We sell robot gripper spares online, mostly to small workshops that fit them themselves. They need a vacuum suction cup for lifting smooth panels and mouldings, some still hot from the press. Many panels are pale, so dark marks are not acceptable. Sheet 1 mm thick must not be sucked out of shape, and a panel must not sway when the arm stops.

The sealing edge will wear. The user must be able to put that right on the robot, with a hand tool, without undoing the mount. Air may leak nowhere except past the sealing edge. Cups travel by ordinary parcel, and one that arrives with a bent or nicked edge comes back to us.

The customer's holder supplies the vacuum through a hollow stud and brings its own sealing washer, 13 mm across. The cup is held with a 38 mm open-ended wrench while the stud is tightened.

| Need | Target or limit |
|---|---|
| Payload, lifted from above | 3.5 kg at -0.6 bar, safety factor 4 |
| Clear patch on the work | 80 mm across |
| Height, mounting face to free edge | 25 mm at most |
| Mass | 75 g at most |
| Height error taken up | 4 mm |
| Slant of the work | 2.5 degrees any way |
| Work temperature | up to 120 °C |
| Stud | M8 x 1 male, enters 8 to 12 mm, 4 mm bore |
| Tightening torque | 5 N m |
| Volume | 10,000 a year |
| Cost to make | 9 euros; 4 euros for what is replaced when worn |

**Design reasoning**

## How large a lip

The payload with its safety factor asks for 3.5 × 9.81 × 4 = 137 N of pull-off. I count on 70% of the ideal force on the lip's circle, because the skirt deforms and the sealing ring moves inwards.

- 60 mm lip: 0.7 × 0.06 N/mm² × 2827 mm² = 119 N, too little.
- 65 mm lip: 0.7 × 0.06 × 3318 = 139 N, just enough by this count, but not at full stroke. There the skirt lies flat and the sealing ring shrinks to about 53 mm, 4.5 mm outside the edge of a 44 mm roof, which gives only 133 N.
- 70 mm lip with a 48 mm roof: 0.7 × 0.06 × 3848 = 162 N. Its skirt is steeper and lands nearer the roof, so I count on 3.5 mm there: a 55 mm ring at full stroke, which gives 0.06 × 2376 = 143 N.

A larger lip would hold more, but the clear patch is 80 mm and the lip spreads when pressed. 70 mm spreads to about 76 mm, which leaves 2 mm all round for placing error.

## Steady panel, replaceable rubber

| Choice | Options | Decision |
|---|---|---|
| Cup form | Bellows; flat cup with one flared skirt | Flat. Bellows give more stroke than 4 mm needs, take height and let the panel sway. |
| Rubber to mount | Rubber bonded to the threaded fitting; rubber neck pushed on a spigot; plate inside the rubber, screwed on from below | Screwed plate. The bonded fitting must come off the robot and be thrown away with the rubber. The neck trusts 137 N to the rubber's grip. |
| Rubber | Nitrile; polyurethane; EPDM; silicone | Silicone, 50 Shore A, unpigmented. Nitrile and polyurethane are poor choices for steady work at 120 °C; EPDM is usually black and can mark. |
| Disc metal | Steel; zinc casting; aluminium | Aluminium, 31 g. The same disc weighs 31 × 7.85 / 2.7 = 90 g in steel and about 76 g in zinc, each over the limit for the whole cup. |

So there are two units: an adapter disc that stays on the robot, and a rubber cup with a metal plate inside. Four screws, reached from the suction side, join them.

## A skirt that gives, then stops

The skirt tapers from about 3 mm at its root to a 0.6 mm edge, so the edge follows the work while the root carries load. The hollow is 7.5 mm deep. Eight ribs, 1 mm high, stand on its roof and land on the work after 6.5 mm of stroke.

Slanting work uses up part of that stroke. At 2.5° the lip's far side touches 35 × sin 2.5° = 1.5 mm late and the ribs land 20 × sin 2.5° = 0.9 mm early. A 6 mm hollow would leave only 2.6 mm for height error; this one leaves 4.1 mm.

The ribs support thin sheet and keep air channels open. At 11 mm radius the gaps between them total 2π × 11 - 8 × 2 = 53 mm, so 53 mm² at full rib height. The stud's 4 mm bore has 12.6 mm², so the ribs can squeeze to half their height without becoming the restriction.

The skirt pushes back with about 25 N at full stroke, an estimate still to be tested.

## One seal for five holes

The port and four screw holes could each leak. One bead on the rubber's back, 41 mm across, surrounds them all. The M4 threads in the disc are blind, so no air passes along them to the top.

A square seat on the disc stands 1.5 mm proud, goes through a recess in the rubber and bears on the plate. The screws therefore clamp metal to metal, and the seat's height sets the squeeze: 0.4 mm of bead over 1.9 mm of rubber, or 21%. Overtightening cannot crush the bead.

The wrench flats stop 1 mm above the disc's underside. They lie 19 mm from the axis and the bead at 20.5 mm, so flats cut right through would remove the bead's sealing face. The ledge also keeps the wrench off the rubber.

## Fitting the cup from below, by feel

A round pilot, 13.7 mm in a 14 mm bore, enters first and centres the cup at any angle. The user turns the cup until the 28 mm seat drops into its 29 mm recess, a quarter turn at most. Seat, screws and plate repeat every quarter turn, so the cup is right wherever its holes line up.

Disc, seat and pilot together give 7.5 + 1.5 + 3 = 12 mm of port, the longest stud's length.

## Load path from stud to rubber

- **Port thread.** 5 N m pulls about 5 / (0.2 × 0.008) = 3.1 kN. With 8 mm engaged and half the thread cylinder in shear, that is 3125 / 100 = 31 MPa, low for 6061-T6.
- **Screws.** M4 x 8 at 0.8 N m clamp with about 0.8 / (0.2 × 0.004) = 1 kN each; the pull-off is 40 N each. The 2.5 mm plate leaves 5.5 mm in the thread.
- **Rubber on plate.** The silicone bonds to a primed surface. If the bond fails, the skin round the rim (π × 50 × 1.5 = 236 mm²) and eight rubber keys through the plate (77 mm²) still hold: 162 / 313 = 0.52 MPa, against about 8 MPa for the rubber.

The screw heads end 2.8 mm above the plane of the ribs, clear of the work.

## Making 10,000 a year for 9 euros

| Piece | Material | Process | What it asks of the shape |
|---|---|---|---|
| Adapter disc | aluminium 6061-T6 | turned from bar, milled, tumbled, anodised | Round top, rim and port for the lathe. The mill cuts the flats, then grips them to cut everything that meets the cup. |
| Cup | silicone | compression moulded round the plate, post-cured | Hollow, ribs and pockets open downwards; 1 degree draft on the collar. The mould parts at the upper edge of the lip's rim, so no flash lies on the sealing face. |
| Insert plate | aluminium 5052-H32 | pierced, coined and blanked; tumbled, degreased, primed | Flat, with round holes; usable either way up. |
| Screw, 4 | stainless steel 304 | bought, ISO 7380 M4 x 8 with removable threadlocker | 8.5 mm pockets round the 7.6 mm heads. |

Cost decides the moulding: liquid silicone injection cycles faster, but its tool and dosing equipment are hard to repay at this volume. A simple two-part compression mould suits it. Casting the disc would need a tool and still leave threads and sealing faces to machine.

There is no cable or hose in the cup. Valve, filter and hose sit on the robot's side of the stud.

## Assembly, parcel and rubber change

1. Prime the plate, mould the silicone round it and post-cure.
2. Lay the disc top down in a nest that holds its flats.
3. Set the cup on the pilot, turn it until it drops, and drive the screws crosswise with a 2.5 mm hexagon key.
4. Test vacuum decay on a glass plate.
5. Pack with the weight on the disc and nothing touching the lip. The tray for this isn't in the model yet.

To renew the rubber, the user removes four screws from below. Their threadlocker is then spent, so fresh screws must come with the new rubber. The disc and the stud's seal stay undisturbed.

## Check against the brief

| Target | Verdict |
|---|---|
| 3.5 kg, factor 4 | To be tested: an estimated 143 N at full stroke, less about 25 N of skirt push, and 162 N calculated from the lip's circle, against 137 N |
| 80 mm patch | To be measured on hot work, where the rubber grows: about 76 mm pressed flat by estimate, from the middle of the skirt's root and the skirt's length: 2 × (25.7 + 12.1) |
| Height 25 mm | Met: 23 mm |
| Mass 75 g | Met: about 65 g (disc 31, rubber 17, plate 11, screws 5) |
| 4 mm height error, 2.5 degrees | Not yet shown: both at once take 4 + 1.5 + 0.9 = 6.4 mm of the 6.5 mm stroke, and moulding tolerance can use up the rest. The hollow must be made deeper or its depth held closely; sealing to be tested |
| 120 °C | To be tested: the silicone suits it; the threadlocker must be proved |
| Stud, washer, wrench | Met: M8 x 1, 12 mm long; flat top face, at least 38 mm wide under the 13 mm washer; 38 mm flats |
| 5 N m | Met: 31 MPa in the port thread, against about 160 MPa for 6061-T6 at yield in shear |
| No marks, no sway, 1 mm sheet | To be tested; the widest span without a rib is about 21 mm, in the middle |
| No leak but at the lip | To be tested on glass |
| Rubber changed on the robot | Met: four screws from below |
| Parcel | Open: a tray must be designed, also for spare rubber without a disc, and then drop-tested |
| 10,000 a year, 9 and 4 euros | Not costed; the stamped plate, simple mould and reusable disc serve it, but quotes for all pieces are needed before release |

Risks and limits:

- **Pull-off has little margin.** At full stroke the sealing ring shrinks, and the vacuum inside it gives an estimated 143 N against 137 N. The skirt's push takes about 25 N of that, so the ribs leave the work at about 118 N. The ring grows again as the load draws the cup away, so only a pull-off test settles the rating. A dropped panel can hurt someone, so no cup should be sold before the design has held 137 N in that test. If it falls short, a wider roof must move the ring outwards.
- **The skirt is strained hard at full stroke.** The deep hollow adds to the strain, and the skirt's flex life is unproved. The strain at its root must be worked out and the skirt flexed hot, over many strokes, before any sale.
- **A tipping load peels the lip.** Panels carried on edge need a lower rating: 143 / 8 / 9.81 = 1.8 kg at a factor of 8.
- **Silicone traces can spoil paint.** This cup is not for parts painted afterwards. Whether users paint their panels is a question to the buyer, not yet answered; if they do, the rubber must change.

design.py (build123d, millimetres) builds the pieces and their assembly, and ends with product, the parts list, where each made piece names the folder of its shop programs. Its other words: bodies: what moves as one, the first standing still; joins: how the copies of a body hold; joints: a tree, each at 0 in the pose drawn; holds_by: the pair that keeps a setting, or hand, or load; order: each copy with the way it comes from, and how far; show: about six seconds of the product at work; flexes: a piece that bends as the hinge; part_of: the larger machine; carries: the load of its use; yearly: how many are made in a year; spec: the ratings, loads, sizes and flows of such a product; turn: leaves its place by turning; tools: tool points with their payload.

FILE: design.py
"""Heavy-duty flat vacuum cup, 70 mm, silicone, on an aluminium adapter disc."""

import math

from build123d import *


# Cup, silicone of 50 Shore A
LIP_D = 70
LIP_T = 0.6  # height of the lip's edge
LIP_LAND = 0.3  # flat under the edge
SKIRT_H = 9
SKIRT_BLEND = 2
COLLAR_D = 54.5
COLLAR_DRAFT = 1
SHOULDER_R = 1
CUP_H = 15.5
ROOF_D = 48  # leaves the skirt 3 thick at its root
ROOF_H = 7.5  # depth of the hollow: room for height error and slant at once
ROOF_BLEND = 3
AIR_D = 17  # air way through the roof; it bares a land round the plate's bore
POCKET_D = 8.5  # round each screw head
EDGE_R = 0.5
RIBS, RIB_W, RIB_H = 8, 2, 1  # they land on the work and leave air channels
RIB_FROM, RIB_TO = 10, 20
BEAD_D, BEAD_W, BEAD_H = 41, 1.2, 0.4  # seal ring round port and screws, squeezed 21% with the skin
SKIN = 1.5  # rubber over the plate's rim and key holes
RECESS_PLAY = 0.5  # a side, round the disc's seat
TILT = 3  # degrees that the skirt gives on slanting work

# Insert plate, moulded into the cup
PLATE_D, PLATE_T = 50, 2.5
BORE_D, BORE_LEAD_IN = 14, 0.3  # takes the disc's pilot
KEY_D, KEY_CIRCLE = 3.5, 35  # rubber runs through these holes and rivets the skin to the roof
KEY_SPREAD = 30  # degrees between the two holes beside each flat of the seat

# Four M4 screws from the suction side, 5.5 engaged, tightened to 0.8 N m
SCREWS, SCREW_D, SCREW_PITCH, SCREW_L = 4, 4, 0.7, 8
SCREW_CIRCLE, SCREW_START = 30, 45
CLEAR_D = 4.5
HEAD_D, HEAD_H, SOCKET_AF, SOCKET_DEPTH = 7.6, 2.2, 2.5, 1.3  # ISO 7380 M4

# Adapter disc: its underside on z = 0
DISC_D, DISC_T = 44.5, 7.5
RIM_CHAMFER, RIM_BREAK = 0.8, 0.2  # upper and lower edge
FLATS, FLAT_H = 38, 6.5  # for a 38 mm open-ended wrench
PORT_D, PORT_PITCH = 8, 1  # ISO 261 M8 x 1: both the mount and the vacuum port
PORT_SINK_D = 8.4
# The round pilot enters first and centres the cup, which is then turned until the square seat drops into its recess.
# Seat, keys and screws repeat every quarter turn, so the cup is right wherever its holes line up
PILOT_H, PILOT_PLAY, PILOT_LEAD_IN = 3, 0.3, 0.6
SEAT_W, SEAT_R, SEAT_LEAD_IN = 28, 3, 0.4  # the plate is clamped on it, metal to metal, which sets the bead's squeeze
TAP_DRILL_D, TAP_DEPTH, DRILL_DEPTH = 3.3, 6.6, 7.7  # from the seat; blind, so that no air leaks
TAP_SINK_D = 4.4

PILOT_D = BORE_D - PILOT_PLAY
RECESS_W, RECESS_R = SEAT_W + 2 * RECESS_PLAY, SEAT_R + RECESS_PLAY
PILOT_END = -SKIN - PILOT_H
PLATE_TOP = CUP_H - SKIN
PLATE_Z = PLATE_TOP - PLATE_T
TOP = CUP_H + DISC_T
STROKE = ROOF_H - RIB_H

# Rating: a flat cup holds 70% of what the vacuum gives on its lip's circle
VACUUM_BAR, SEALED_SHARE = 0.6, 0.7
PULL_OFF = round(SEALED_SHARE * VACUUM_BAR / 10 * math.pi * LIP_D**2 / 4)  # 162 N
# With a safety factor of 4 this asks for 137 N; at full stroke the sealing ring is about 55 across and gives 143 N
PAYLOAD_KG = 3.5


def screw_places():
    return PolarLocations(SCREW_CIRCLE / 2, SCREWS, SCREW_START)


def key_places():
    pair = PolarLocations(KEY_CIRCLE / 2, 2, -KEY_SPREAD / 2, KEY_SPREAD, endpoint=True)
    return Locations([side * place for side in PolarLocations(0, SCREWS) for place in pair])


def corner(sketch, r, z):
    return sketch.vertices().sort_by_distance((r, z, 0))[0]


def make_adapter_disc():
    with BuildPart() as disc:
        # Disc
        with BuildSketch():
            Circle(DISC_D / 2)
        extrude(amount=DISC_T)
        chamfer(disc.edges().sort_by(Axis.Z)[-1], RIM_CHAMFER)
        chamfer(disc.edges().sort_by(Axis.Z)[0], RIM_BREAK)
        # Seat
        with BuildSketch():
            RectangleRounded(SEAT_W, SEAT_W, SEAT_R)
        extrude(amount=-SKIN)
        chamfer(disc.edges().group_by(Axis.Z)[0], SEAT_LEAD_IN)
        # Pilot
        with BuildSketch(Plane.XY.offset(-SKIN)):
            Circle(PILOT_D / 2)
        extrude(amount=-PILOT_H)
        chamfer(disc.edges().sort_by(Axis.Z)[0], PILOT_LEAD_IN)
        # Wrench flats
        with BuildSketch(Plane.XY.offset(DISC_T)):
            Circle(DISC_D)
            Rectangle(DISC_D, FLATS, mode=Mode.SUBTRACT)
        extrude(amount=-FLAT_H, mode=Mode.SUBTRACT)
        # Port, countersunk at both ends
        with Locations(Plane.XY.offset(DISC_T), Plane.YX.offset(-PILOT_END)):
            CounterSinkHole(PORT_D / 2, PORT_SINK_D / 2, DISC_T - PILOT_END, 90)
        # Blind threads
        with Locations(Plane.YX.offset(SKIN)), screw_places():
            CounterSinkHole(SCREW_D / 2, TAP_SINK_D / 2, TAP_DEPTH, 90)
            Hole(TAP_DRILL_D / 2, DRILL_DEPTH)
    return disc.part


def make_insert_plate():
    with BuildPart() as plate:
        with BuildSketch():
            Circle(PLATE_D / 2)
            with screw_places():
                Circle(CLEAR_D / 2, mode=Mode.SUBTRACT)
            with key_places():
                Circle(KEY_D / 2, mode=Mode.SUBTRACT)
        extrude(amount=PLATE_T)
        # Bore: its burr side is coined, and the punch rounds the other, so the plate serves either way up
        with Locations((0, 0, PLATE_T)):
            CounterSinkHole(BORE_D / 2, BORE_D / 2 + BORE_LEAD_IN, PLATE_T, 90)
    return plate.part


def make_cup():
    """Its origin is the middle of the plate's underside; heights are counted from the lip."""
    lip, collar, roof, air = LIP_D / 2, COLLAR_D / 2, ROOF_D / 2, AIR_D / 2
    root = collar + (CUP_H - SKIRT_H) * math.tan(math.radians(COLLAR_DRAFT))
    floor = Plane.XY.offset(-PLATE_Z)
    with BuildPart() as cup:
        # Lip, skirt, collar and back, wrapped round the plate's room
        with BuildSketch(Plane.XZ.shift_origin(floor.origin)) as half:
            Polygon(
                (lip - LIP_LAND, 0), (lip, 0), (lip, LIP_T), (root, SKIRT_H), (collar, CUP_H),
                (air, CUP_H), (air, PLATE_TOP), (PLATE_D / 2, PLATE_TOP),
                (PLATE_D / 2, PLATE_Z), (air, PLATE_Z), (air, ROOF_H), (roof, ROOF_H),
                align=None,
            )
            fillet(corner(half, root, SKIRT_H), SKIRT_BLEND)
            fillet(corner(half, collar, CUP_H), SHOULDER_R)
            fillet(corner(half, roof, ROOF_H), ROOF_BLEND)
            fillet(corner(half, air, ROOF_H), EDGE_R)
            # Seal bead at its free height: the disc presses it flat
            with BuildLine():
                bead = SagittaArc(((BEAD_D - BEAD_W) / 2, CUP_H), ((BEAD_D + BEAD_W) / 2, CUP_H), BEAD_H)
                Line(bead @ 1, bead @ 0)
            make_face()
        revolve(axis=Axis.Z)
        # Recess that bares the plate for the disc's seat
        with BuildSketch(floor.offset(CUP_H)):
            RectangleRounded(RECESS_W, RECESS_W, RECESS_R)
        extrude(amount=-SKIN, mode=Mode.SUBTRACT)
        fillet(cup.edges(Select.LAST).group_by(Axis.Z)[-1], EDGE_R)
        # Ribs
        with BuildSketch(floor.offset(ROOF_H)):
            with PolarLocations((RIB_FROM + RIB_TO) / 2, RIBS, 180 / RIBS):
                SlotOverall(RIB_TO - RIB_FROM, RIB_W)
        extrude(amount=-RIB_H)
        fillet(cup.edges(Select.LAST).group_by(Axis.Z)[0], EDGE_R)
        # Keys through the plate, from the roof to the skin
        with BuildSketch():
            with key_places():
                Circle(KEY_D / 2)
        extrude(amount=PLATE_T)
        # Pockets for the screw heads
        with BuildSketch():
            with screw_places():
                Circle(POCKET_D / 2)
        extrude(amount=ROOF_H - PLATE_Z, mode=Mode.SUBTRACT)
    return cup.part


def make_screw():
    shank, head = SCREW_D / 2, HEAD_D / 2
    rim, crown = (head, 0.15 * HEAD_H), (0.4 * head, HEAD_H)
    with BuildPart() as screw:
        with BuildSketch(Plane.XZ) as half:
            with BuildLine():
                Polyline(crown, (0, HEAD_H), (0, -SCREW_L), (shank, -SCREW_L), (shank, 0), (head, 0), rim)
                RadiusArc(crown, rim, 0.6 * HEAD_D)
            make_face()
            chamfer(corner(half, shank, -SCREW_L), 0.7 * SCREW_PITCH)
        revolve(axis=Axis.Z)
        with BuildSketch(Plane.XY.offset(HEAD_H)):
            RegularPolygon(SOCKET_AF / 2, 6, major_radius=False)
        extrude(amount=-SOCKET_DEPTH, mode=Mode.SUBTRACT)
    return screw.part


if __name__ == "__main__":
    screw = make_screw()
    assembly = Compound(children=[
        Location((0, 0, CUP_H)) * make_adapter_disc(),  # Adapter disc-1
        Location((0, 0, PLATE_Z)) * make_cup(),  # Cup-1
        Location((0, 0, PLATE_Z)) * make_insert_plate(),  # Insert plate-1
        *[place * Location((0, 0, PLATE_Z), (180, 0, 0)) * screw for place in screw_places()],  # Screw
    ])

SCREW_COPIES = [f"Screw-{k + 1}" for k in range(SCREWS)]

product = {
    "name": "Flat vacuum suction cup, 70 mm, silicone, M8 x 1 female",
    "yearly": 10000,
    "part_of": "vacuum gripper of a robot arm",
    "pieces": {
        "Adapter disc": {"folder": "adapter_disc", "material": "aluminium 6061-T6", "finish": "matte anodised aluminium"},
        # Unpigmented, with a bluish cast; post-cured
        "Cup": {"folder": "cup", "material": "silicone", "finish": "#b9c6e2 milky translucent silicone"},
        # Primed, so that the silicone bonds to it; without the bond, rim and keys hold the pull-off at 0.5 MPa
        "Insert plate": {"folder": "insert_plate", "material": "aluminium 5052-H32", "finish": "aluminium"},
        # A2, bought with a patch of removable threadlocker against the arm's shaking; drawn plain
        "Screw": {"bought": f"ISO7380 M{SCREW_D}x{SCREW_L}", "material": "stainless steel 304", "finish": "stainless steel"},
    },
    # The cup flexes between the two bodies: its lip stays on the work, and its collar and roof go with the plate inside them
    "bodies": {"lip": ["Cup-1"], "head": ["Adapter disc-1", "Insert plate-1", *SCREW_COPIES]},
    "joins": [["Cup-1", "Insert plate-1", "overmould"]],
    # The vacuum draws the head down until the ribs land on the work; the skirt lifts it again with about 25 N.
    "joints": [
        {"name": "skirt", "type": "turn-slide", "on": "lip", "moves": "head", "at": [0, 0, SKIRT_H / 2],
         "axis": [0, 0, -1], "about": [1, 0, 0], "range": {"slide": [0, STROKE], "turn": [-TILT, TILT]},
         "flexes": "Cup-1", "holds_by": "load"},
    ],
    # The tool point goes with the mount; it lies in the plane of the ribs, where the work is held
    "tools": [{"on": "Adapter disc-1", "at": [0, 0, ROOF_H - RIB_H], "payload_kg": PAYLOAD_KG}],
    "order": [
        {"put": ["Adapter disc-1"]},
        # The cup comes from no side: it is moulded round the plate, and the two leave the mould as one
        {"group": "pad", "steps": [{"put": ["Insert plate-1"]}, {"put": ["Cup-1"], "from": [0, 0, -1], "travel": 15}]},
        {"put": ["@pad"], "from": [0, 0, -1], "travel": 20},
        {"put": SCREW_COPIES, "from": [0, 0, -1], "travel": 25},
    ],
    "show": [
        {"move": {"skirt.turn": TILT}, "seconds": 1.1},
        {"move": {"skirt.turn": -TILT}, "seconds": 1.2},
        {"move": {"skirt.turn": 0}, "seconds": 0.6},
        {"move": {"skirt.slide": STROKE}, "seconds": 1.4},
        {"move": {"skirt.slide": STROKE}, "seconds": 0.5},
        {"move": {"skirt.slide": 0}, "seconds": 1.2},
    ],
    # The work hangs on the air pressure under the whole cup, not on one spot of it
    "carries": [{"on": ["Cup-1"], "newtons": round(PAYLOAD_KG * 9.81)}],
    "spec": {
        "size": [LIP_D, LIP_D, TOP],
        "grams": 65,
        "mates": [["Adapter disc-1", f"M{PORT_D}x{PORT_PITCH}"]],
        "loads": [{"on": "Insert plate-1", "newtons": PULL_OFF, "way": [0, 0, -1]}],
        # The only supply is the holder's vacuum: between the ribs, through the roof, out by the port.
        "flows": [{"of": "air", "bar": -VACUUM_BAR, "in": [0, 0, ROOF_H + 1], "out": [0, 0, TOP - 1], "bore": 4}],
    },
}
